**Ratchet crimping tool for insulated terminals**

**Who needs it**
- Electricians and panel builders who crimp insulated terminals by hand, on the bench and from a van.
- Plain pliers leave half-made crimps that fail later. The buyer wants every terminal pressed fully, whoever holds the tool.

**What it must do**
- Crimp conductor and insulation sleeve in one stroke, on wire of 26 to 10 AWG, with nothing to change between sizes.
- Hold an uncrushed terminal, up to 7 mm high, while the other hand feeds in the wire.
- Stay closed until the crimp is complete, yet let the user free a misplaced terminal.
- Let the user take up wear with a screwdriver.

**Fixed by the terminals**

| Wire, AWG | Conductor crimp height, mm |
|---|---|
| 26–22 | 1.0–1.4 |
| 22–18 | 1.6–2.0 |
| 16–14 | 2.0–2.5 |
| 12–10 | 2.8–3.3 |

- The largest terminal needs about 6 kN at the end of its crimp.
- Pull-out: at least 13, 89, 222 and 356 N on 26, 18, 14 and 10 AWG.

**Targets**
- Hand force: 350 N at most near the ends of the handles.
- On the largest terminal, the tool lets go with the jaws no more than 0.1 mm from shut.
- Fully open: 90 mm at most across the handles at the forefinger.
- Length: 290 mm at most. Mass: 700 g at most.
- Life: 50,000 crimps.
- Survives damp vans and oily hands without rusting.

**Business**
- 50,000 tools a year.
- Factory cost: 14 euros at most, assembled and set.
- Processes and suppliers are open.

The designer's answer:

**What 6 kN asks of one hand**

The worst load is the 10 AWG terminal: 6 kN at the end of the stroke, from a hand that gives 350 N. That is a force gain of at least 17 before friction.

The first decision is where this terminal sits. I put four nests in one pair of dies, the largest nearest the pivot at 18.2 mm and the smallest at 45.2 mm. The other way round, the same crimp would need 45.2/18.2 = 2.5 times the moment.

Plain pliers lose even so. At the full 290 mm, with 50 mm of jaw, the hand sits about 200 mm behind the pivot. The gain is 200/18.2 = 11, and 6 kN takes about 550 N.

**A toggle that stops short of its line**

A toggle is weak and fast at first, then strong and slow, which is how a crimp loads the hand. The lower jaw turns on a main pin in the frame. The moving handle is pinned to the jaw's tail, 39 mm from the main pivot. A link of 72 mm runs from the frame to a knee on the handle, 29.5 mm behind the handle pin.

I take the hand 140 mm behind the handle pin, near the handle's end.
- Where the empty dies touch, the knee is about 33° short of straight and the gain is 16 to 17.
- In a full crimp, play and flex let the knee go on to about 25° short. The link then passes 12.5 mm from the handle pin and carries 140/12.5 = 11.2 times the hand force, acting 51 mm from the main pivot. The hand's own moment takes some back: (11.2 × 51 − 168)/18.2 = 22.

So 6 kN takes about 275 N, and I estimate 315 N with friction. A straighter knee would gain more force but leave too little stroke for the flex. A rivet in the handle stops the link at 22°, so the knee can't pass its line.

**Flat plates, not forgings**

Forged jaws would need machining at every joint and seat, which a 14 euro tool can't carry. I build from blanked C45 plate. Frame, lower jaw and handle are pairs of 3 mm plates, 5.3 mm apart. The pieces that work between them are 5 mm thick: jaw carrier, link, pawl and the dies' tangs. The two handle plates are identical, and so are the two link plates, so each pair needs one press tool.

The carrier is three layers: a 2 mm plate between two of 1.5 mm. Only the middle one has the return spring's lug, which leaves room for the hook. The lug's web is 2.45 mm, too narrow to blank well in 5 mm strip.

The main pin carries the crimp and the handle pin's push, together about 7.7 kN. At 8 mm in double shear that is 78 MPa. The front jaw pin carries the most, about 10.5 kN, and 6 mm gives 190 MPa. Bending asks more, some 740 MPa in the jaw pin, so both are 42CrMo4, hardened and tempered to a yield of at least 900 MPa.

**Dies that press on edges, not on screws**

Each die has shoulders that sit on the plates' edges and a tang between the plates, so the crimp load bypasses its M4 screw. The screw passes a 4.1 mm slot that locates the die along the jaw and lets it down onto its seat.

Each nest has a conductor land and a higher sleeve land with a relief between them. Shut, the conductor lands leave 1.2, 1.8, 2.2 and 3.0 mm. These stepped shapes suit lost-wax casting in 42CrMo4, with the seats ground after hardening.

**A ratchet that watches the jaw**

Teeth on the handle or link would also count the play of the knee and link. I put them on an arm of the jaw carrier, concentric with the main pivot, and the pawl in the frame. The ratchet then follows the jaw itself.

Seven teeth stand 2° apart. The first holds a 7 mm terminal; the last catches as the empty dies meet. The pawl reaches 7.6 mm from its pivot, but there is only 6.2 mm over the crests. It must lean, and it can't pass the middle until the sector runs out from under it, about 0.9° after the empty dies touch. It then turns round and trails on the way back.

Turning round at the other end needs a wide opening, so the jaw swings 24.8° in all. A rivet stops it there, because more would spread the handles.

The pawl's tail comes up through the upper grip as a release tab. Metal injection moulding gives its nose, heel, spring lug and tail in one piece.

**Setting the moment of release**

Hole tolerances and play decide how hard the dies close before the pawl lets go, so this must be adjustable. The pawl rides on an eccentric with 0.45 mm of throw. A notched wheel turns it, and an M2.5 screw through a notch locks it. Seven notches and three screw holes give 21 positions.

**Grips, finish and bought parts**

The grips are polypropylene mouldings that slide onto the plates and catch on barbs, with no screws to buy or drive. Plates and dies are blackened and oiled; rivets, anchors and jaw pins are zinc-plated. The E-clips, die screws and lock screw are bought.

**Assembly**

1. Stand rivets, spring anchors and link pins in the back frame plate and one handle plate. Stack the link and carrier layers and hook on the return spring.
2. Add the front plates and upset the rivets.
3. Pin on the jaw plates and fit the clips.
4. Slide in the closed dies, tighten their screws and push on the grips.
5. Lower the pawl, with its spring, through the upper grip's slot. Push in the eccentric and hook the spring on its anchor. Add wheel and clip.
6. Fit the lock screw, close the empty dies on a force gauge, and reset the wheel until release comes at the set force, so far 250 to 300 N.

**Check against the brief**

- **Wire range, one stroke, no changes:** met, with four nests of two lands.
- **Crimp heights:** met as drawn with the dies shut, 0.2 mm inside the limits; the cast lands' tolerance has to be worked out, and the heights under load tested.
- **Pull-out:** to be tested.
- **Holding a 7 mm terminal:** met from a full opening: the first tooth leaves 6.8 mm in the largest nest, 6.5 mm at the latest setting.
- **Closed until complete:** missed in one case. The ratchet arms only after the jaw has opened past about 23° (24° at the latest setting), so a stroke begun half open isn't held. The ratchet must hold or block a stroke begun at any opening that takes a terminal; pawl, teeth and arm have to be worked out for that.
- **Freeing a terminal:** met, but the tab stands only about 2 mm proud in a 10 mm slot; if a fingertip can't push it on a half-made crimp, the pawl's tail must be longer.
- **Wear adjustment:** met, with one screw.
- **Hand force:** to be tested; about 315 N estimated at the end of the crimp. A terminal that peaked as early as the empty dies' touch would exceed 350 N, so force must be measured over the stroke; if one does, the toggle's lengths must change.
- **Within 0.1 mm at release:** missed on a loose tool, at an estimated 0.12 mm under 6 kN. The release force set on the gauge must go up, to 350 N at most, so that the pawl lets go later; how far has to be tried on 10 AWG terminals, and small ones will take a harder squeeze.
- **Open span:** met as drawn, at 70 to 80 mm by the forefinger; to be checked again with the handles further apart. Under the last finger it is about 135 mm, and more at the very ends, so the last fingers join late.
- **Length and mass:** met, at 260 mm and 600 g.
- **Life and rust:** to be tested. Blackening protects little once its oil has worn off; plates that rust must be zinc-plated like the rivets.
- **Cost:** not costed; parts, tooling and assembly at 50,000 a year must be quoted against the 14 euros before release. Blanked plates, shared tooling, the moulded pawl and snap-on grips serve it.

Two more weak spots stay open. The release force depends strongly on play, so every tool goes on the gauge; its drift with wear has to be tested. Forcing the handles apart on the last tooth may bend the sector's arm from about 180 N; the tab is the way out of a jam, but two hands can pull that hard, so the arm must be deeper than its 5.5 mm. 
The grips come within about 4 mm of each other in a full crimp, which can crush a finger. The handles must stand about 20 mm apart there when shut, a finger's thickness; the open span has room for only 10 of the 16 mm this adds, so the pawl must also turn round at a smaller opening of the jaw. None of these changes is in the model below yet, and the handles, the pawl and the arm hold up its release.

design.py (build123d, millimetres) builds the pieces and their assembly, and ends with product, the parts list, where each made piece names the folder of its shop programs. Its other words: bodies: what moves as one, the first standing still; joins: how the copies of a body hold; joints: a tree, each at 0 in the pose drawn; stops: copies that meet at the end of a range; loops: pins that close a linkage; followers: pushed along until they touch; springs: their two ends; order: each copy with the way it comes from, and how far; show: about six seconds of the product at work; stands: false if it is held, hung or bolted down; comes_out: pulls right out; yearly: how many are made in a year; spec: the ratings, loads, sizes and flows of such a product; tolerances: datums, sizes and fits that matter, by piece.

FILE: design.py
"""Ratchet crimping tool for insulated terminals, 26 to 10 AWG, standing on its last ratchet tooth.

Frame, jaw carrier, handle and link form a toggle. The carrier's arm is the ratchet's sector, and the pawl rides on
the adjuster's eccentric. Plates, dies and grips are drawn flat about the main pivot: x toward the handle ends, y up,
z toward the wheel's side. An outline is a list of corners (x, y, radius).
"""

from math import acos, asin, atan2, cos, degrees, dist, hypot, radians, sin, tan

from build123d import *


def polar(r, angle, about=(0, 0)):
    return (about[0] + r * cos(radians(angle)), about[1] + r * sin(radians(angle)))


def heading(a, b):
    return degrees(atan2(b[1] - a[1], b[0] - a[0]))


def turned(angle, corners, about=(0, 0)):
    return [(*polar(hypot(x, y), heading((0, 0), (x, y)) + angle, about), *r) for x, y, *r in corners]


def corner_angle(a, b, opposite):
    return degrees(acos((a * a + b * b - opposite * opposite) / (2 * a * b)))


# The stack of plates
PLATE, GAP = 3, 5.3  # the outer plates and the room between them
CARRIER_T, SECTOR_T, LINK_T = 2, 1.5, 2.5  # the carrier plate lies between two sector plates
FACE, INNER = GAP / 2 + PLATE, CARRIER_T + 2 * SECTOR_T
EDGE_R = 1.5

# Toggle. After the empty dies touch, a 6 kN crimp takes up 1.3 mm of its stroke in play and flex; it has 1.8 mm to its stop
MAIN_D, PIN_D, LINK_END_D = 8, 6, 5
JAW_PINS, HANDLE_PIN = [(-1, -19), (16, -23)], (31.5, -23.5)
BOSS_R, LINK_W, LINK_ANGLE, LINK_MIDDLE = 8.5, 7, 36, (88.5, 3)
LINK_L, EYE_R = 72, 6  # each eye is flush with one edge of the bar
EYE_OFFSET = EYE_R - LINK_W / 2
KNEE, LINK_PIN = turned(LINK_ANGLE, [(-LINK_L / 2, -EYE_OFFSET), (LINK_L / 2, EYE_OFFSET)], LINK_MIDDLE)
JAW_SHUT, JAW_OPEN = -0.3, 24.5  # the jaw's swing from the last tooth
KNEE_TRAVEL, KNEE_STOP_R = 11.5, 42  # from the last tooth until the link meets a rivet, before the grips can meet

# Pins, rings and rivets
PIN_PLAY, SHAFT_PLAY, END_PLAY = 0.05, 0.12, 0.2  # in reamed holes; the pins are ground, the adjuster is not
CHAMFER, PIN_TIP = 0.3, 1.6  # the tip beyond a groove
PIN_HEAD_H, PIN_HEAD_RIM = 1, 1.2
RINGS, RING_T, GROOVE_W = {MAIN_D: (6, 12), PIN_D: (4, 9)}, 0.7, 0.8  # E-clips to DIN 6799: groove, outside
RING_ANGLES = (52, 55, 55, 180, 300)  # where the rings on the main, jaw and handle pins and on the adjuster open
RIVET_HEAD_D, RIVET_HEAD_H = 5, 0.7
RIVET_D, RIVET_HOLE = 3.5, 3.6
ANCHOR_D, LOOP_D, LOOP_W = 4.3, 3.5, 1.2  # an anchor's collar, and its groove for a spring's hook

# Dies, drawn shut with x along their seats
DIE_ANGLE = 8.5
JAW_ANGLE = DIE_ANGLE - JAW_SHUT
DIE_FRONT, DIE_BACK, UPPER_SEAT, DIE_STOP, LOWER_SEAT = -50, -11.7, 7, 2.7, -6
DIE_STEPS = [(DIE_FRONT, 9.4), (-41.4, 2 * FACE), (-23.7, 13)]  # where each step starts
DIE_PAD_R = 1.2
SEAT_RELIEF_R = 0.5  # the grinding wheel runs out beside the tang
# Nests for insulated terminals of 26-22, 22-18, 16-14 and 12-10 AWG: x, y, width, height on the sleeve and on the barrel
NESTS = [(-45.2, 0.9, 5, 1.7, 1.2), (-37.4, 0.4, 6, 2.4, 1.8), (-28.4, -0.1, 6.8, 3, 2.2), (-18.2, -0.8, 8.8, 4, 3)]
NEST_FLANK, PUNCH_PLAY = 6, 0.25
RELIEF_W, RELIEF_H = 1.6, 0.6  # between a nest's two lands
DIMPLE_Y, DIMPLE_D, DIMPLE_DEPTH = 4, 2.8, 0.8
TANG_T, TANG = INNER, [(DIE_FRONT, -1, 0), (DIE_FRONT, 1.5, 0), (-34, 10.5, 2), (-17, 10.5, 2), (-14, 6, 2), (-14, -1, 0)]  # from the seat
DIE_Z = (GAP - TANG_T) / 2  # its screw draws a die against the front plate
UPPER_SCREW, LOWER_SCREW = (-28.3, 13), (-28.3, -11.3)
DIE_SCREW_D, DIE_SCREW_L = 4, 10  # threaded into the tang
DIE_SLOT_W, DIE_SLOT_PLAY = 4.1, 0.6  # the screw's slot locates a die along the jaw, and lets it down onto its seat
BEVEL_L, BEVEL_ANGLE = 6.5, 8  # at the jaws' tips

# Adjuster, drawn at its third notch: the pawl holds for 0.9 degrees of the carrier after the empty dies touch.
# Turned clockwise, the wheel adds up to 1.2 degrees for play and wear; turned back, it takes off up to 0.6
ADJUSTER = (49.5, 15.5)
WHEEL_R, WHEEL_T, NOTCH_R, NOTCHES, NOTCH_STEP, TOOTH_R = 7.5, 1.5, 1.3, 7, 34, 0.7
LOCK_D, LOCK_L, LOCK_PITCH, LOCK_R, LOCK_ANGLE, LOCK_STEP = 2.5, 4, 0.45, 7.2, 56, 45
LOCK_HOLES = [polar(LOCK_R, LOCK_ANGLE + k * LOCK_STEP, ADJUSTER) for k in (-1, 0, 1)]
CAM_D, THROW, THROW_ANGLE = 7, 0.45, -20
SHAFT_HEAD_D, SHAFT_HEAD_H, SHAFT_FLAT = 10, 3, 2.4
CAM_FOOT, CAM_TOP, FLAT_FOOT = -GAP / 2 - END_PLAY, GAP / 2 - END_PLAY, FACE - END_PLAY
WHEEL_SEAT = FACE + WHEEL_T + END_PLAY

# Ratchet. The pawl is too long to pass the teeth, so it leans with them and turns round only past either end
ARM_IN, ARM_OUT = 35.3, 40.8
ROOT_R, TOOTH_H, TEETH = 45.3, 0.8, 7  # to the sharp corners; the first tooth holds a terminal of 7 mm in the largest nest
TOOTH_STEP, TOOTH_FLANK, LEAD = 2, 0.45, 1.1  # degrees about the main pivot; the first tooth shows a little under the grip
RUN_OUT = 1.1  # degrees from the last root to the sector's end, which cuts that tooth's back short and sets the release
RUN_OUT_H = TOOTH_H * RUN_OUT / (TOOTH_STEP - TOOTH_FLANK)
SEAT_R, CREST_R, NOSE_R = 0.55, 0.15, 0.5  # the round nose beds in a round root
PAWL_L, PAWL_HUB_R, NOSE_SIDES, PAWL_LEAD_IN = 7.1, 5, (12, -57), 0.5
HEEL_L, HEEL_R, HEEL_ANGLE = 2.2, 1, -20  # turned round, the pawl skids over the crests on this heel and cannot jam a half-open tool
PAWL_LUG, PAWL_LUG_R, PAWL_LUG_T, PAWL_LUG_HOLE = 7, 2.6, 2, 2
TAB_L, TAB_R, TAB_ANGLE, TAB_PUSH = 23, 2.3, 105, 21  # the release tab is the pawl's tail
PAWL_PIN = polar(THROW, THROW_ANGLE, ADJUSTER)
PAWL_DIST, PAWL_LINE, PAWL_REACH = hypot(*PAWL_PIN), heading((0, 0), PAWL_PIN), PAWL_L + NOSE_R - SEAT_R
FLANK, BACK = (degrees(atan2(TOOTH_H, ROOT_R * radians(run))) for run in (TOOTH_FLANK, TOOTH_STEP - TOOTH_FLANK))
SEAT = polar(SEAT_R / cos(radians(FLANK + BACK) / 2), (FLANK - BACK) / 2, (ROOT_R, 0))  # the centre of a root that lies on x
PAWL_ANGLE = PAWL_LINE + corner_angle(PAWL_DIST, PAWL_REACH, hypot(*SEAT))
LAST_ROOT = heading((0, 0), polar(-PAWL_REACH, PAWL_ANGLE, PAWL_PIN)) - heading((0, 0), SEAT)
ROOTS = [LAST_ROOT - k * TOOTH_STEP for k in reversed(range(TEETH))]
SECTOR_START, SECTOR_END = ROOTS[0] - LEAD, LAST_ROOT + RUN_OUT  # the pawl drops off the end in place of one more click

# Extension springs: wire, outside, coils, free length. The quarter coil sets the two hooks at right angles
RETURN_SPRING = (0.55, 5, 32.25, 26.1)
PAWL_SPRING = (0.35, 4.4, 22.25, 15.5)
RETURN_LUG, RETURN_ANCHOR, RETURN_LUG_R, RETURN_LUG_HOLE = (39.5, -23), (69, 15), 3.7, 2.5
PAWL_REST = 20  # where its spring turns the free pawl
PAWL_ANCHOR = polar(25.5, PAWL_REST, PAWL_PIN)

STOP_R = 38  # the sector's end meets a rivet here when the tool is open
STOP_RIVET = polar(STOP_R, SECTOR_END + JAW_OPEN + degrees(asin(RIVET_HEAD_D / 2 / STOP_R)))
FRAME_RIVETS, ANCHORS = [(4, 19.5), STOP_RIVET, (100, 23)], [RETURN_ANCHOR, PAWL_ANCHOR]
KNEE_STOP, = turned(LINK_ANGLE - KNEE_TRAVEL, [(KNEE_STOP_R, EYE_OFFSET - (LINK_W + RIVET_HEAD_D) / 2)], KNEE)
HANDLE_RIVETS = [(49.8, -22.8), KNEE_STOP]

# Grips: the corners of the back that the hand bears on, then those of the rim
UPPER_BACK = [(205, 32, 0), (200.8, 51.5, 17), (165, 47.3, 300), (77.5, 28.5, 70), (51.5, 38.6, 0)]
UPPER_RIM = [(5.8, 32.7, 1.5), (11.3, 1.2, 7), (40, -1.7, 2), (42, 0.3, 3), (68, 8, 80)]
LOWER_BACK = [(38, -34, 0), (73.3, -28.3, 6), (89, -10, 24), (132, -21.3, 400), (185, -29.4, 100), (207.2, -28, 10), (209, -15.3, 0)]
LOWER_RIM = [(94, 3, 45), (38, -11.3, 11)]
UPPER_BACK_R, LOWER_BACK_R, RIM_R = 5.5, 4.5, 1.2
WINDOW_D = 20.4
GRIP_WALL, GRIP_DRAFT, BACK_WINDOW_D = 2.6, 1, 11
# Each grip slides onto a tail along one line. Sizes along and across that line
UPPER_ANGLE, LOWER_ANGLE = 11, -10.5
UPPER_MOUTH, LOWER_MOUTH, BRIDGE_L, CATCH_L = 130, 116.5, 19.5, 11  # the open channel ends, then a bridge and a window
SLOT_FROM, SLOT_TO, SLOT_W = 40.5, 80, 10  # for the tab's swing and a fingertip; it lays the pawl spring's anchor open
TAIL_END, TAIL_TAPER, BARB_H, BARB_PLAY = 188, 0.55, 0.6, 0.4
UPPER_TOP, UPPER_FLOOR, LOWER_TOP, LOWER_FLOOR = (10.2, 1), (-3.8, -1), (18.2, 1), (8, -1)  # at the tail's end, and the way out


def tail(edge, x, radius=0, out=0):
    """A corner on a tail's edge, which tapers as the grip's bore does."""
    return (x, edge[0] + edge[1] * ((TAIL_END - x) * tan(radians(TAIL_TAPER)) + out), radius)


def barb(edge, mouth):
    """A ramp on a tail's edge: the grip's bridge springs over it, and it stands in the window behind"""
    x = mouth + BRIDGE_L + BARB_PLAY
    return [tail(edge, x + 7, 2), tail(edge, x + 2, 2, BARB_H), tail(edge, x, 0, BARB_H), tail(edge, x)]


def teeth(stock=0):
    """The corners of the sector's rim, from its leading face to its end."""
    root, crest = ROOT_R + stock, ROOT_R + TOOTH_H + stock
    rim = [corner for angle in ROOTS for corner in ((*polar(crest, angle - TOOTH_FLANK), CREST_R), (*polar(root, angle), SEAT_R))]
    return [(*polar(crest, SECTOR_START), CREST_R), *rim, (*polar(root + RUN_OUT_H, SECTOR_END), CREST_R)]


def arc(r, start, end):
    """The corner that gives an arc about the main pivot."""
    return (*polar(r / cos(radians(end - start) / 2), (start + end) / 2), r - 0.5)


# Outlines of the plates and of the grips' bores
UPPER_NECK = turned(UPPER_ANGLE, [tail(UPPER_TOP, 80, 70)])
LOWER_NECK = turned(LOWER_ANGLE, [tail(LOWER_FLOOR, 86.5, 27)])
FRAME = [(*polar(BOSS_R, 198), 0), *turned(DIE_ANGLE, [(-9.3, UPPER_SEAT, EDGE_R), (DIE_FRONT, UPPER_SEAT, EDGE_R), (DIE_FRONT, 11, EDGE_R)]),
         (-37, 14.3, 8), (-5.5, 26.7, 8), (52, 33.7, 8), *UPPER_NECK,
         *turned(UPPER_ANGLE, [tail(UPPER_TOP, TAIL_END, 4), tail(UPPER_FLOOR, TAIL_END, 2), *barb(UPPER_FLOOR, UPPER_MOUTH), tail(UPPER_FLOOR, 110, 20)]),
         (63, 8, 40), (43, 8, 3), (39, 3, 3), (9.8, 2.2, 2.5), (*polar(BOSS_R, -18), 0)]
HANDLE = [(24.7, -16.5, 6.5), (24.7, -31.3, 6.5), (70.5, -24.8, 4), *LOWER_NECK,
          *turned(LOWER_ANGLE, [tail(LOWER_FLOOR, TAIL_END, 3), tail(LOWER_TOP, TAIL_END, 2), *barb(LOWER_TOP, LOWER_MOUTH), tail(LOWER_TOP, 96, 50)]),
          (54.5, -8.7, 8), (46, -13.5, 8)]
JAW = [*turned(JAW_ANGLE, [(-10.5, LOWER_SEAT, 2), (DIE_FRONT, LOWER_SEAT, EDGE_R), (DIE_FRONT, -9.3, EDGE_R)]),
       (-41.3, -19, 5), (-30, -24.7, 8), (22.3, -29.7, 5.8), (23.3, -17.5, 5.8)]
CARRIER = [(3.3, -10.8, 3), (*polar(BOSS_R, -35), 0), (*polar(BOSS_R, 177), 0), (-10, -26.3, 5), (39, -31, 6.8)]
UPPER_BORE = [(-25, 25, 0), (50, 34.5, 3), *UPPER_NECK,
              *turned(UPPER_ANGLE, [tail(UPPER_TOP, 202, 13), tail(UPPER_FLOOR, 204.5), tail(UPPER_FLOOR, UPPER_MOUTH), (UPPER_MOUTH - 5, -12, 0), (-20, -14, 0)])]
LOWER_BORE = [(10, -35.5, 0), (71.5, -25.3, 4), *LOWER_NECK,
              *turned(LOWER_ANGLE, [tail(LOWER_FLOOR, 190, 10), (204, 12, 2), tail(LOWER_TOP, 205.5), tail(LOWER_TOP, LOWER_MOUTH), (LOWER_MOUTH - 3, 24, 0), (15, 25.5, 0)])]

# Holes: place and diameter
CARRIER_HOLES = [((0, 0), MAIN_D), *[(p, PIN_D) for p in (*JAW_PINS, HANDLE_PIN)]]
HANDLE_HOLES = [(HANDLE_PIN, PIN_D), (KNEE, LINK_END_D), *[(p, RIVET_HOLE) for p in HANDLE_RIVETS]]
LINK_HOLES = [(KNEE, PIN_D), (LINK_PIN, PIN_D)]
FRAME_SCREW, JAW_SCREW = *turned(DIE_ANGLE, [UPPER_SCREW]), *turned(JAW_ANGLE, [LOWER_SCREW])
FRAME_SLOT, JAW_SLOT = ([polar(k * DIE_SLOT_PLAY / 2, angle + 90, screw) for k in (-1, 1)] for screw, angle in ((FRAME_SCREW, DIE_ANGLE), (JAW_SCREW, JAW_ANGLE)))
JAW_HOLES = [(p, PIN_D) for p in JAW_PINS]
FRAME_HOLES = [((0, 0), MAIN_D), (LINK_PIN, LINK_END_D), *[(p, RIVET_HOLE) for p in FRAME_RIVETS + ANCHORS]]
FRONT_FRAME_HOLES = [*FRAME_HOLES, (ADJUSTER, PIN_D), *[(p, LOCK_D) for p in LOCK_HOLES]]
BACK_FRAME_HOLES = [*FRAME_HOLES, (ADJUSTER, MAIN_D)]


def outline(corners):
    with BuildSketch() as sketch:
        with BuildLine():
            FilletPolyline([c[:2] for c in corners], radius=[c[2] for c in corners], close=True)
        make_face()
    return sketch.face()


def pierce(holes):
    for place, d in holes:
        with Locations(place):
            Hole(d / 2)


def bevel_tip(angle, front):
    """Thins a jaw's tip on its outer face."""
    root = Rot(0, 0, angle) * Pos(DIE_FRONT + BEVEL_L, 0, PLATE if front else 0)
    split(bisect_by=Plane(root * Rot(0, -BEVEL_ANGLE if front else 180 + BEVEL_ANGLE, 0)), keep=Keep.BOTTOM)


def frame_plate(holes, front):
    with BuildPart() as plate:
        with BuildSketch():
            add(outline(FRAME))
            Circle(BOSS_R)
            SlotArc(Edge.make_line(*FRAME_SLOT), DIE_SLOT_W, mode=Mode.SUBTRACT)
        extrude(amount=PLATE)
        pierce(holes)
        bevel_tip(DIE_ANGLE, front)
    return plate.part


def make_front_frame_plate():
    return frame_plate(FRONT_FRAME_HOLES, front=True)


def make_back_frame_plate():
    return frame_plate(BACK_FRAME_HOLES, front=False)


def jaw_plate(front):
    with BuildPart() as plate:
        with BuildSketch():
            add(outline(JAW))
            SlotArc(Edge.make_line(*JAW_SLOT), DIE_SLOT_W, mode=Mode.SUBTRACT)
        extrude(amount=PLATE)
        pierce(JAW_HOLES)
        bevel_tip(JAW_ANGLE, front)
    return plate.part


def make_front_jaw_plate():
    return jaw_plate(front=True)


def make_back_jaw_plate():
    return jaw_plate(front=False)


def make_handle_plate():
    with BuildPart() as plate:
        extrude(outline(HANDLE), PLATE)
        pierce(HANDLE_HOLES)
    return plate.part


def sector_face(stock):
    with BuildSketch() as face:
        add(outline([*CARRIER, (*polar(ARM_OUT, -25), 6), arc(ARM_OUT, -22, -3), (*polar(ARM_OUT, SECTOR_START), 1),
                     *teeth(stock), (*polar(ARM_IN, SECTOR_END), 1), arc(ARM_IN, -18, 11), (31.8, -16, 4)]))
        Circle(BOSS_R)
    return face.sketch


def make_sector_plate(stock=0):
    with BuildPart() as plate:
        extrude(sector_face(stock), SECTOR_T)
        pierce(CARRIER_HOLES)
    return plate.part


def make_carrier_plate(stock=0):
    """The middle layer: a sector with the return spring's lug."""
    with BuildPart() as plate:
        with BuildSketch() as blank:
            add(sector_face(stock))
            SlotArc(Edge.make_line(HANDLE_PIN, RETURN_LUG), 2 * RETURN_LUG_R)
            fillet(blank.vertices().sort_by_distance(RETURN_LUG)[2:4], 0.5)
        extrude(amount=CARRIER_T)
        pierce([*CARRIER_HOLES, (RETURN_LUG, RETURN_LUG_HOLE)])
    return plate.part


def make_link_plate():
    with BuildPart() as plate:
        with BuildSketch() as blank:
            with Locations(LINK_MIDDLE):
                Rectangle(LINK_L, LINK_W, rotation=LINK_ANGLE)
            with Locations(KNEE, LINK_PIN):
                Circle(EYE_R)
            fillet(blank.vertices().sort_by_distance(LINK_MIDDLE)[:2], EYE_R)
        extrude(amount=LINK_T)
        pierce(LINK_HOLES)
    return plate.part


def die_width(x):
    return max(width for start, width in DIE_STEPS if start <= x)


def nest_lands(x, sleeve, barrel):
    """Across a nest, from the terminal's side to the wire's: from z, to z, height when shut."""
    side, relief = die_width(x) / 2, RELIEF_W / 2
    return [(-side, -relief, barrel), (-relief, relief, sleeve + RELIEF_H), (relief, side, sleeve)]


def die_body(seat):
    """A stepped bar from the stop face to the seat, with its tang."""
    out = 1 if seat > DIE_STOP else -1
    with BuildPart() as body:
        for start, width in DIE_STEPS:
            with Locations(((start + DIE_BACK) / 2, (seat + DIE_STOP) / 2)):
                Box(DIE_BACK - start, abs(seat - DIE_STOP), width)
        pad_front, pad_back = body.edges().filter_by(Axis.Z).filter_by(lambda e: abs(e.center().Y - seat) < 0.01).group_by(Axis.X)[-2:]
        fillet(pad_front + pad_back, DIE_PAD_R)
        extrude(outline([(x, seat + out * y, r) for x, y, r in TANG]), TANG_T / 2, both=True)
        with BuildSketch(Plane.YZ), Locations((seat, 0)), GridLocations(0, TANG_T + 2 * SEAT_RELIEF_R, 1, 2):
            Circle(SEAT_RELIEF_R)
        extrude(amount=DIE_FRONT, mode=Mode.SUBTRACT)
    return body.part


def lower_die_casting():
    with BuildPart() as die:
        add(die_body(LOWER_SEAT))
        for x, y, width, sleeve, barrel in NESTS:
            for z0, z1, height in nest_lands(x, sleeve, barrel):
                lip = y - height / 5
                mouth, half = (width / 2 + (level - y) * tan(radians(NEST_FLANK)) for level in (DIE_STOP, lip))
                with BuildSketch(Plane.XY.offset(z0)) as nest:
                    with BuildLine():
                        Polyline((x + half, lip), (x + mouth, DIE_STOP), (x - mouth, DIE_STOP), (x - half, lip))
                        ThreePointArc((x - half, lip), (x, y - height / 2), (x + half, lip))
                    make_face()
                    fillet(nest.vertices().sort_by(Axis.Y)[:2], sleeve / 3)
                extrude(amount=z1 - z0, dir=(0, 0, 1), mode=Mode.SUBTRACT)
    return die.part


def upper_die_casting():
    with BuildPart() as die:
        add(die_body(UPPER_SEAT))
        for x, y, width, sleeve, barrel in NESTS:
            tip = width / 2 - PUNCH_PLAY
            root = tip + (DIE_STOP - y) * tan(radians(NEST_FLANK))
            with BuildSketch():
                Polygon((x - tip, y), (x + tip, y), (x + root, DIE_STOP), (x - root, DIE_STOP), align=None)
            extrude(amount=die_width(x) / 2, both=True)
            for z0, z1, height in nest_lands(x, sleeve, barrel):
                with BuildSketch(Plane.XY.offset(z0)):
                    with BuildLine():
                        Polyline((x - width / 2, y + height / 5), (x - width / 2, y), (x + width / 2, y), (x + width / 2, y + height / 5))
                        ThreePointArc((x + width / 2, y + height / 5), (x, y + height / 2), (x - width / 2, y + height / 5))
                    make_face()
                extrude(amount=z1 - z0, dir=(0, 0, 1), mode=Mode.SUBTRACT)
    return die.part


def make_lower_die():
    with BuildPart() as die:
        add(lower_die_casting())
        pierce([(LOWER_SCREW, DIE_SCREW_D)])
    return die.part


DIMPLES = [(x, DIMPLE_Y, die_width(x) / 2) for x, *_ in NESTS]


def make_upper_die():
    with BuildPart() as die:
        add(upper_die_casting())
        pierce([(UPPER_SCREW, DIE_SCREW_D)])
        with Locations(DIMPLES):
            Cone(0, DIMPLE_D / 2, DIMPLE_DEPTH, align=(Align.CENTER, Align.CENTER, Align.MAX), mode=Mode.SUBTRACT)
    return die.part

def pawl_face():
    """The nose points to -x, its steep side toward the teeth and its heel behind; the spring's lug points to +x."""
    steep, full = NOSE_SIDES
    tip = polar(-NOSE_R / sin(radians(steep - full) / 2), (steep + full) / 2, (-PAWL_L, 0))
    heel = polar(HEEL_L, full, tip)
    with BuildSketch() as face:
        Circle(PAWL_HUB_R)
        add(outline([(*tip, NOSE_R), (*heel, HEEL_R), (*polar(PAWL_HUB_R, HEEL_ANGLE, heel), 0), (*polar(PAWL_HUB_R, steep, tip), 0)]))
        SlotArc(Edge.make_line((0, 0), polar(TAB_L, TAB_ANGLE - PAWL_ANGLE)), 2 * TAB_R)
        fillet(face.vertices().filter_by(lambda v: abs(hypot(v.X, v.Y) - PAWL_HUB_R) < 0.01 and abs(v.Y) > 0.1), 0.8)
    return face.sketch

def make_pawl():
    with BuildPart() as pawl:
        extrude(pawl_face(), INNER / 2, both=True)
        with BuildSketch():
            SlotArc(Edge.make_line((0, 0), (PAWL_LUG, 0)), 2 * PAWL_LUG_R)
        extrude(amount=PAWL_LUG_T / 2, both=True)
        fillet(pawl.edges().filter_by(lambda e: abs(abs(e.center().Z) - PAWL_LUG_T / 2) < 0.01 and e.center().X < PAWL_HUB_R + 0.1), 0.5)
        pierce([((0, 0), CAM_D), ((PAWL_LUG, 0), PAWL_LUG_HOLE)])
        chamfer(pawl.edges().filter_by(GeomType.CIRCLE).filter_by(lambda e: abs(e.radius - CAM_D / 2) < 0.01), PAWL_LEAD_IN)
    return pawl.part


def make_wheel():
    """The flat of the bore faces -x. The screw stands in the third notch."""
    with BuildPart() as wheel:
        with BuildSketch() as star:
            Circle(WHEEL_R)
            with PolarLocations(LOCK_R, NOTCHES, LOCK_ANGLE - 2 * NOTCH_STEP - THROW_ANGLE, NOTCHES * NOTCH_STEP):
                Circle(NOTCH_R, mode=Mode.SUBTRACT)
            fillet(star.vertices().filter_by(lambda v: hypot(v.X, v.Y) > WHEEL_R - 0.01), TOOTH_R)
        extrude(amount=WHEEL_T)
        with BuildSketch():
            Circle(PIN_D / 2)
            split(bisect_by=Plane.YZ.offset(-SHAFT_FLAT - SHAFT_PLAY / 2))
        extrude(amount=WHEEL_T, mode=Mode.SUBTRACT)
    return wheel.part


def revolved(profile):
    with BuildPart() as part:
        with BuildSketch(Plane.XZ):
            Polygon(*profile, align=None)
        revolve()
    return part.part


def shank(d, play=PIN_PLAY):
    """The radius of a pin that runs in a hole of d."""
    return (d - play) / 2


def head_end(r, head_d, head_h):
    """A pin's profile from the middle of its head, behind the back plate, to its shank."""
    return [(0, -FACE - head_h), (head_d / 2 - CHAMFER, -FACE - head_h), (head_d / 2, CHAMFER - FACE - head_h), (head_d / 2, -FACE), (r, -FACE)]


def ring_end(r, groove, seat):
    """A pin's profile from the ring's groove, which starts at seat, to its tip."""
    top = seat + GROOVE_W
    return [(r, seat), (groove / 2, seat), (groove / 2, top), (r, top), (r, top + PIN_TIP - CHAMFER), (r - CHAMFER, top + PIN_TIP), (0, top + PIN_TIP)]


def both_ways(half):
    return [(r, -z) for r, z in reversed(half)] + half


def pin_profile(d):
    return head_end(shank(d), d + 2 * PIN_HEAD_RIM, PIN_HEAD_H) + ring_end(shank(d), RINGS[d][0], FACE + END_PLAY)


def make_main_pin():
    return revolved(pin_profile(MAIN_D))


def make_jaw_pin():
    return revolved(pin_profile(PIN_D))


def stub_end(collar, r):
    """A pin's profile from its collar, which is shut in between the plates, to its end in a plate's hole."""
    return [(collar, INNER / 2), (r, INNER / 2), (r, FACE - CHAMFER), (r - CHAMFER, FACE), (0, FACE)]


LINK_PIN_PROFILE = both_ways(stub_end(shank(PIN_D), shank(LINK_END_D)))
ANCHOR_PROFILE = both_ways([(LOOP_D / 2, LOOP_W / 2), (ANCHOR_D / 2, LOOP_W / 2), *stub_end(ANCHOR_D / 2, RIVET_D / 2)])


def make_link_pin():
    return revolved(LINK_PIN_PROFILE)


def make_spring_anchor():
    return revolved(ANCHOR_PROFILE)


# From the middle outward: a spacer's shoulder and its upset end
SHOULDER = [(RIVET_HEAD_D / 2, GAP / 2), (RIVET_D / 2, GAP / 2)]
RIVET_END = [(RIVET_D / 2, FACE), (RIVET_HEAD_D / 2, FACE), (RIVET_HEAD_D / 2, FACE + RIVET_HEAD_H - CHAMFER),
             (RIVET_HEAD_D / 2 - CHAMFER, FACE + RIVET_HEAD_H), (0, FACE + RIVET_HEAD_H)]


def make_spacer_rivet():
    return revolved(both_ways(SHOULDER + RIVET_END))


def make_eccentric_shaft():
    """The cam stands out toward +x."""
    back, cam, front = (shank(d, SHAFT_PLAY) for d in (MAIN_D, CAM_D, PIN_D))
    with BuildPart() as shaft:
        add(revolved([*head_end(back, SHAFT_HEAD_D, SHAFT_HEAD_H), (back, CAM_FOOT), (front, CAM_FOOT), *ring_end(front, RINGS[PIN_D][0], WHEEL_SEAT)]))
        with BuildSketch(Plane.XY.offset(CAM_FOOT)), Locations((THROW, 0)):
            Circle(cam)
        extrude(amount=CAM_TOP - CAM_FOOT)
        with Locations((-SHAFT_FLAT, 0, FLAT_FOOT)):
            Box(PIN_D, PIN_D, PIN_D, align=(Align.MAX, Align.CENTER, Align.MIN), mode=Mode.SUBTRACT)
    return shaft.part


def make_ring(d):
    """An E-clip with three lugs, open toward +x."""
    groove, outside = RINGS[d]
    with BuildPart() as ring:
        with BuildSketch():
            Circle(outside / 2)
            Circle(groove / 2, mode=Mode.SUBTRACT)
            Polygon(polar(groove / 2, -58), polar(outside / 2, -32), (outside, 0), polar(outside / 2, 32), polar(groove / 2, 58), align=None, mode=Mode.SUBTRACT)
            for start in (105, 210):
                SlotArc(Edge.make_circle(groove / 2 + 0.4, start_angle=start, end_angle=start + 45), 1.6, mode=Mode.SUBTRACT)
        extrude(amount=RING_T)
    return ring.part


def make_die_screw():
    head_r, head_h = 3.8, 2.2
    with BuildPart() as screw:
        with BuildSketch(Plane.XZ):
            with BuildLine():
                Polyline((1.55, head_h), (0, head_h), (0, -DIE_SCREW_L), (DIE_SCREW_D / 2, -DIE_SCREW_L), (DIE_SCREW_D / 2, 0), (head_r, 0), (head_r, 0.35))
                RadiusArc((head_r, 0.35), (1.55, head_h), -4.5)
            make_face()
        revolve()
        with BuildSketch(Plane.XY.offset(head_h)):
            RegularPolygon(1.25, 6, major_radius=False)
        extrude(amount=-1.3, mode=Mode.SUBTRACT)
    return screw.part


def make_lock_screw():
    head_r, head_h = 2.5, 2.1
    with BuildPart() as screw:
        Cylinder(head_r, head_h, align=(Align.CENTER, Align.CENTER, Align.MIN))
        fillet(screw.edges().sort_by(Axis.Z)[-1], 1.1)
        Cylinder(LOCK_D / 2, LOCK_L, align=(Align.CENTER, Align.CENTER, Align.MAX))
        with Locations((0, 0, head_h)), PolarLocations(0, 2, 0, 180):
            Box(2.7, 0.6, 2.4, mode=Mode.SUBTRACT)
    return screw.part


def coil(spring, length):
    wire, outside, *_ = spring
    with BuildPart() as tube:
        with BuildSketch():
            Circle(outside / 2)
            Circle(outside / 2 - wire, mode=Mode.SUBTRACT)
        extrude(amount=length)
    return tube.part


def hooks(spring, lug, hole, anchor):
    """A spring's two ends: one loop bears in a lug's hole, the other lies round an anchor's groove."""
    wire, angle = spring[0], heading(lug, anchor)
    return polar(hole / 2 - wire, angle, lug), polar((LOOP_D + wire) / 2, angle, anchor)


RETURN_ENDS = hooks(RETURN_SPRING, RETURN_LUG, RETURN_LUG_HOLE, RETURN_ANCHOR)
PAWL_ENDS = hooks(PAWL_SPRING, polar(PAWL_LUG, PAWL_ANGLE, PAWL_PIN), PAWL_LUG_HOLE, PAWL_ANCHOR)


def make_return_spring():
    return coil(RETURN_SPRING, dist(*RETURN_ENDS))


def make_pawl_spring():
    return coil(PAWL_SPRING, dist(*PAWL_ENDS))


def grip_side(angle, wall):
    """The plane of a grip's side, or of its bore's: both narrow toward the tail's end."""
    return Plane(Rot(0, 0, angle) * Pos(TAIL_END, 0, FACE + 0.05 + wall) * Rot(0, TAIL_TAPER, 0))


def grip_body(back, rim, angle, back_r):
    back_line, rim_line = (Wire.make_polygon([c[:2] for c in corners], close=False) for corners in (back, [back[-1], *rim, back[0]]))
    with BuildPart() as body:
        extrude(outline(back + rim), 2 * FACE, taper=GRIP_DRAFT)
        split(bisect_by=grip_side(angle, GRIP_WALL), keep=Keep.BOTTOM)
        side = body.faces().sort_by(Axis.Z)[-1]
        fillet(side.edges().filter_by(lambda e: back_line.distance_to(e @ 0.5) < rim_line.distance_to(e @ 0.5)), back_r)
        fillet(body.edges().filter_by(lambda e: e.center().Z > 0.1), RIM_R)
        mirror(about=Plane.XY)
    return body.part


def grip_bore(corners, angle):
    with BuildPart() as bore:
        extrude(outline(corners), 2 * FACE, dir=(0, 0, 1))
        split(bisect_by=grip_side(angle, 0), keep=Keep.BOTTOM)
        mirror(about=Plane.XY)
    return bore.part


def opening(angle, place, out, length, width):
    """A tapered opening from a grip's bore out through its upper or lower edge."""
    with BuildPart() as plug:
        with BuildSketch(Plane(Rot(0, 0, angle) * Pos(*place) * Rot(-90 * out, 0, 0))):
            Rectangle(length, width)
        extrude(amount=40, taper=-GRIP_DRAFT)
    return plug.part


def catch_window(angle, edge, mouth):
    x, y, _ = tail(edge, mouth + BRIDGE_L + CATCH_L / 2, out=-1)
    return opening(angle, (x, y), edge[1], CATCH_L, 2 * FACE + 0.4)


def tab_slot():
    return opening(UPPER_ANGLE, ((SLOT_FROM + SLOT_TO) / 2, UPPER_TOP[0]), 1, SLOT_TO - SLOT_FROM, SLOT_W)


def make_upper_grip():
    with BuildPart() as grip:
        add(grip_body(UPPER_BACK, UPPER_RIM, UPPER_ANGLE, UPPER_BACK_R))
        add([grip_bore(UPPER_BORE, UPPER_ANGLE), catch_window(UPPER_ANGLE, UPPER_FLOOR, UPPER_MOUTH), tab_slot()], mode=Mode.SUBTRACT)
        for d, side in ((WINDOW_D, 1), (BACK_WINDOW_D, -1)):
            with BuildSketch(Plane.XY.offset(side * FACE)), Locations(ADJUSTER):
                Circle(d / 2)
            extrude(amount=side * FACE, taper=-GRIP_DRAFT, mode=Mode.SUBTRACT)
    return grip.part


def make_lower_grip():
    with BuildPart() as grip:
        add(grip_body(LOWER_BACK, LOWER_RIM, LOWER_ANGLE, LOWER_BACK_R))
        add([grip_bore(LOWER_BORE, LOWER_ANGLE), catch_window(LOWER_ANGLE, LOWER_TOP, LOWER_MOUTH)], mode=Mode.SUBTRACT)
    return grip.part


HEIGHT = -LOWER_BACK[0][1]  # of the main pivot


def at(point=(0, 0), z=0, angle=0):
    return Pos(0, 0, HEIGHT) * Rot(90, 0, 0) * Pos(*point, z) * Rot(0, 0, angle)


def between(a, b):
    return at(a, 0, heading(a, b)) * Rot(0, 90, 0)


if __name__ == "__main__":
    handle_plate, sector_plate, link_plate = make_handle_plate(), make_sector_plate(), make_link_plate()
    rivet, anchor, link_pin, jaw_pin = make_spacer_rivet(), make_spring_anchor(), make_link_pin(), make_jaw_pin()
    ring, die_screw = make_ring(PIN_D), make_die_screw()
    assembly = Compound(children=[
        at(z=-FACE) * make_back_frame_plate(),  # Back frame plate-1
        at(z=GAP / 2) * make_front_frame_plate(),  # Front frame plate-1
        *[at(z=z) * handle_plate for z in (-FACE, GAP / 2)],  # Handle plate
        at(z=-FACE) * make_back_jaw_plate(),  # Back jaw plate-1
        at(z=GAP / 2) * make_front_jaw_plate(),  # Front jaw plate-1
        *[at(z=z) * sector_plate for z in (-INNER / 2, CARRIER_T / 2)],  # Sector plate
        at(z=-CARRIER_T / 2) * make_carrier_plate(),  # Carrier plate-1
        *[at(z=z) * link_plate for z in (-LINK_T, 0)],  # Link plate
        *[at(p) * rivet for p in FRAME_RIVETS + HANDLE_RIVETS],  # Spacer rivet
        *[at(p) * anchor for p in ANCHORS],  # Spring anchor
        *[at(p) * link_pin for p in (LINK_PIN, KNEE)],  # Link pin
        at() * make_main_pin(),  # Main pin-1
        *[at(p) * jaw_pin for p in (*JAW_PINS, HANDLE_PIN)],  # Jaw pin
        at(z=FACE + END_PLAY, angle=RING_ANGLES[0]) * make_ring(MAIN_D),  # Main ring-1
        *[at(p, FACE + END_PLAY, a) * ring for p, a in zip((*JAW_PINS, HANDLE_PIN), RING_ANGLES[1:])],  # Pin ring
        at(ADJUSTER, WHEEL_SEAT, RING_ANGLES[-1]) * ring,  # Pin ring-4
        at(z=DIE_Z, angle=DIE_ANGLE) * make_upper_die(),  # Upper die-1
        at(z=DIE_Z, angle=JAW_ANGLE) * make_lower_die(),  # Lower die-1
        *[at(p, FACE) * die_screw for p in (FRAME_SCREW, JAW_SCREW)],  # Die screw
        at(PAWL_PIN, 0, PAWL_ANGLE) * make_pawl(),  # Pawl-1
        at(ADJUSTER, 0, THROW_ANGLE) * make_eccentric_shaft(),  # Eccentric shaft-1
        at(ADJUSTER, FACE, THROW_ANGLE) * make_wheel(),  # Wheel-1
        at(LOCK_HOLES[1], FACE + WHEEL_T, 20) * make_lock_screw(),  # Lock screw-1
        between(*RETURN_ENDS) * make_return_spring(),  # Return spring-1
        between(*PAWL_ENDS) * make_pawl_spring(),  # Pawl spring-1
        at() * make_upper_grip(),  # Upper grip-1
        at() * make_lower_grip(),  # Lower grip-1
    ])


def spot(point):
    return [point[0], 0, point[1] + HEIGHT]


def way(angle, length=1):
    x, z = polar(length, angle)
    return [x, 0, z]


def copies(name, *numbers):
    return [f"{name}-{n}" for n in numbers]


def made(material, finish, *names, **more):
    return {name: {"folder": name.lower().replace(" ", "_"), "material": material, "finish": finish, **more} for name in names}


def hinge(name, on, moves, point, **more):
    return {"name": name, "type": "hinge", "on": on, "moves": moves, "at": spot(point), "axis": FRONT, **more}


def pivots(holes, face, *datums):
    """A plate's pivots are reamed in one jig. At worst they take 0.35 of the 0.5 mm of stroke that the toggle has to spare."""
    features = [{"at": [*p, 1], "d": d, "size": "H9", "position": 0.1} for p, d in holes if d in (MAIN_D, PIN_D, LINK_END_D)]
    return {"datums": [[*polar(5, -10, holes[0][0]), face], *[[*p, 1] for p in datums]], "features": features}


def die_height(seat, screw):
    """A die's seats are ground from its stop faces."""
    return {"datums": [[screw[0] + 5, screw[1], TANG_T / 2], [DIE_BACK - 0.5, DIE_STOP, 0]], "features": [{"at": [screw[0], seat, TANG_T], "place": 0.02}]}


def knee_angle(jaw):
    """The angle in the toggle's knee when the jaw has swung so far from the last tooth; 180 is dead centre."""
    return corner_angle(dist(HANDLE_PIN, KNEE), dist(KNEE, LINK_PIN), dist(*turned(jaw, [HANDLE_PIN]), LINK_PIN))


OPEN, SHUT = (round(knee_angle(jaw) - knee_angle(0), 2) for jaw in (JAW_OPEN, JAW_SHUT))
PAWL_FREE, SCREW_OUT = PAWL_REST - PAWL_ANGLE, 360 * 10
FRAME_SEAT, JAW_SEAT = (turned(angle, [(UPPER_SCREW[0], seat), (DIE_FRONT, 1.3 * seat)]) for angle, seat in ((DIE_ANGLE, UPPER_SEAT), (JAW_ANGLE, LOWER_SEAT)))
FRONT, BEHIND, BLACK, BRIGHT = [0, -1, 0], [0, 1, 0], "blackened steel", "zinc steel"
FRAME_PLATES, HANDLE_PLATES = ["Back frame plate-1", "Front frame plate-1"], copies("Handle plate", 1, 2)

product = {
    "name": "Ratchet crimping tool",
    "yearly": 50000,
    "pieces": {
        **made("steel C45", BLACK, "Front frame plate", "Back frame plate", "Front jaw plate", "Back jaw plate", "Handle plate",
               "Link plate", "Sector plate", "Carrier plate", "Eccentric shaft", "Wheel"),
        **made("alloy steel 42CrMo4", BLACK, "Upper die", "Lower die", "Main pin", "Link pin", "Pawl"),
        **made("alloy steel 42CrMo4", BRIGHT, "Jaw pin"),
        **made("cold-heading steel C10C", BRIGHT, "Spacer rivet", set=True),
        **made("cold-heading steel C10C", BRIGHT, "Spring anchor"),
        **made("spring steel", BLACK, "Return spring", "Pawl spring"),
        **made("PP", "#25469e plastic", "Upper grip", "Lower grip"),
        "Main ring": {"bought": "DIN6799 6", "finish": BRIGHT},
        "Pin ring": {"bought": "DIN6799 4", "finish": BRIGHT},
        "Die screw": {"bought": "ISO7380 M4x10", "finish": BLACK},
        "Lock screw": {"bought": "ISO7045 M2.5x4", "finish": BLACK},
    },
    "bodies": {
        "frame": [],
        "link": copies("Link plate", 1, 2),
        "handle": [*HANDLE_PLATES, *copies("Spacer rivet", 4, 5), "Link pin-2", "Lower grip-1"],
        "jaw": ["Carrier plate-1", *copies("Sector plate", 1, 2), "Front jaw plate-1", "Back jaw plate-1", "Lower die-1", "Die screw-2",
                *copies("Jaw pin", 1, 2, 3), *copies("Pin ring", 1, 2, 3)],
        "adjuster": ["Eccentric shaft-1", "Wheel-1", "Pin ring-4"],
        "lock": ["Lock screw-1"],
        "pawl": ["Pawl-1"],
    },
    "joins": [
        *[[rivet, plate, "stake"] for rivet in copies("Spacer rivet", 1, 2, 3) for plate in FRAME_PLATES],
        *[[rivet, plate, "stake"] for rivet in copies("Spacer rivet", 4, 5) for plate in HANDLE_PLATES],
        *[["Upper grip-1", plate, "snap"] for plate in FRAME_PLATES],
        *[["Lower grip-1", plate, "snap"] for plate in HANDLE_PLATES],
    ],
    "joints": [
        hinge("link", "frame", "link", LINK_PIN),
        # The range ends where the empty dies touch. Play and flex let the knee go on: the pawl lets go at 6 degrees, and the link
        # meets Spacer rivet-5 at 11.5
        hinge("squeeze", "link", "handle", KNEE, range=[OPEN, SHUT], holds_by=["Pawl-1", "Sector plate-1"]),
        hinge("jaw", "frame", "jaw", (0, 0)),
        {**hinge("lock screw", "frame", "lock", LOCK_HOLES[1]), "type": "screw", "pitch": LOCK_PITCH, "range": [0, SCREW_OUT], "comes_out": True},
        hinge("adjust", "frame", "adjuster", ADJUSTER, after={"lock screw": SCREW_OUT}, holds_by=["Lock screw-1", "Wheel-1"]),
        # The pawl rides on the eccentric but doesn't turn with it: its spring keeps its direction. The range runs from where
        # that spring centres it to the pushed tab; on the opening stroke it swings on, to -65 (-76 at the latest setting)
        hinge("pawl", "adjuster", "pawl", PAWL_PIN, range=[PAWL_FREE, TAB_PUSH]),
    ],
    "loops": [{"between": ["handle", "jaw"], "at": spot(HANDLE_PIN), "axis": FRONT}],
    # So on the closing stroke. On the opening stroke the pawl trails over the teeth leaning the other way
    "followers": [{"joint": "pawl", "between": ["Pawl-1", "Sector plate-1"], "toward": -1}],
    "stops": [{"joint": "squeeze", "at": SHUT, "between": ["Lower die-1", "Upper die-1"]},
              {"joint": "squeeze", "at": OPEN, "between": ["Sector plate-1", "Spacer rivet-2"]},
              {"joint": "pawl", "at": TAB_PUSH, "between": ["Pawl-1", "Upper grip-1"]}],
    "springs": [{"copy": "Return spring-1", "from": ["jaw", spot(RETURN_ENDS[0])], "to": ["frame", spot(RETURN_ENDS[1])]},
                {"copy": "Pawl spring-1", "from": ["pawl", spot(PAWL_ENDS[0])], "to": ["frame", spot(PAWL_ENDS[1])]}],

    # A fixture holds the layers until the rivets are upset. The pawl goes in through the grip's slot with its spring hooked on;
    # once the shaft is in, that spring is drawn over its anchor, which lies open under the slot
    "order": [
        {"put": ["Back frame plate-1", "Handle plate-1"]},
        *[{"put": layer, "from": FRONT, "travel": 20} for layer in (
            [*copies("Spacer rivet", 1, 2, 3, 4, 5), *copies("Spring anchor", 1, 2), *copies("Link pin", 1, 2)], ["Link plate-1", "Sector plate-1"], ["Link plate-2", "Carrier plate-1"],
            ["Sector plate-2"], ["Return spring-1"], ["Front frame plate-1", "Handle plate-2"])],
        {"put": ["Back jaw plate-1"], "from": BEHIND, "travel": 20},
        {"put": ["Main pin-1", *copies("Jaw pin", 1, 2, 3)], "from": BEHIND, "travel": 20},
        {"put": ["Front jaw plate-1"], "from": FRONT, "travel": 20},
        *[{"put": [ring], "from": way(angle + 180), "travel": 9} for ring, angle in zip(["Main ring-1", *copies("Pin ring", 1, 2, 3)], RING_ANGLES)],
        {"group": "dies", "steps": [{"put": ["Lower die-1"]}, {"put": ["Upper die-1"], "from": way(DIE_ANGLE + 90), "travel": 10}]},
        {"put": ["@dies"], "from": way(DIE_ANGLE + 180), "travel": 45},
        {"put": copies("Die screw", 1, 2), "from": FRONT, "travel": 20},
        {"put": ["Upper grip-1"], "from": way(UPPER_ANGLE), "travel": 190},
        {"put": ["Lower grip-1"], "from": way(LOWER_ANGLE), "travel": 160},
        {"group": "pawl", "steps": [{"put": ["Pawl-1"]}, {"put": ["Pawl spring-1"], "from": way(0), "travel": 10}]},
        {"put": ["@pawl"], "path": [way(PAWL_ANGLE, 1), way(100, 35)]},
        {"put": ["Eccentric shaft-1"], "from": BEHIND, "travel": 22},
        {"put": ["Wheel-1"], "from": FRONT, "travel": 12},
        {"put": ["Pin ring-4"], "path": [way(RING_ANGLES[-1] + 180, 5), [0, -10, 0]]},
        {"put": ["Lock screw-1"], "from": FRONT, "travel": 12},
    ],
    "show": [{"move": {"squeeze": SHUT}, "seconds": 0.3}, {"move": {"pawl": TAB_PUSH / 2}, "seconds": 0.5}, {"move": {"squeeze": OPEN}, "seconds": 1.2},
             {"move": {"pawl": PAWL_FREE}, "seconds": 0.4}, {"move": {"squeeze": SHUT}, "seconds": 3.2}, {"move": {"squeeze": 0}, "seconds": 0.4}],

    "stands": False,
    "tolerances": {
        "Front frame plate": pivots(FRONT_FRAME_HOLES, 0, *FRAME_SEAT),
        "Back frame plate": pivots(BACK_FRAME_HOLES, 0, *FRAME_SEAT),
        "Front jaw plate": pivots(JAW_HOLES, 0, *JAW_SEAT),
        "Back jaw plate": pivots(JAW_HOLES, 0, *JAW_SEAT),
        "Handle plate": pivots(HANDLE_HOLES, 0, HANDLE_PIN, KNEE),
        "Link plate": pivots(LINK_HOLES, LINK_T, KNEE, LINK_PIN),
        "Sector plate": pivots(CARRIER_HOLES, SECTOR_T, (0, 0), HANDLE_PIN),
        "Carrier plate": pivots(CARRIER_HOLES, CARRIER_T, (0, 0), HANDLE_PIN),
        "Upper die": die_height(UPPER_SEAT, UPPER_SCREW),
        "Lower die": die_height(LOWER_SEAT, LOWER_SCREW),
    },
    "spec": {"size": [260, None, None], "grams": 600, "loads": [{"joint": "squeeze", "newtons": 350}]},
}
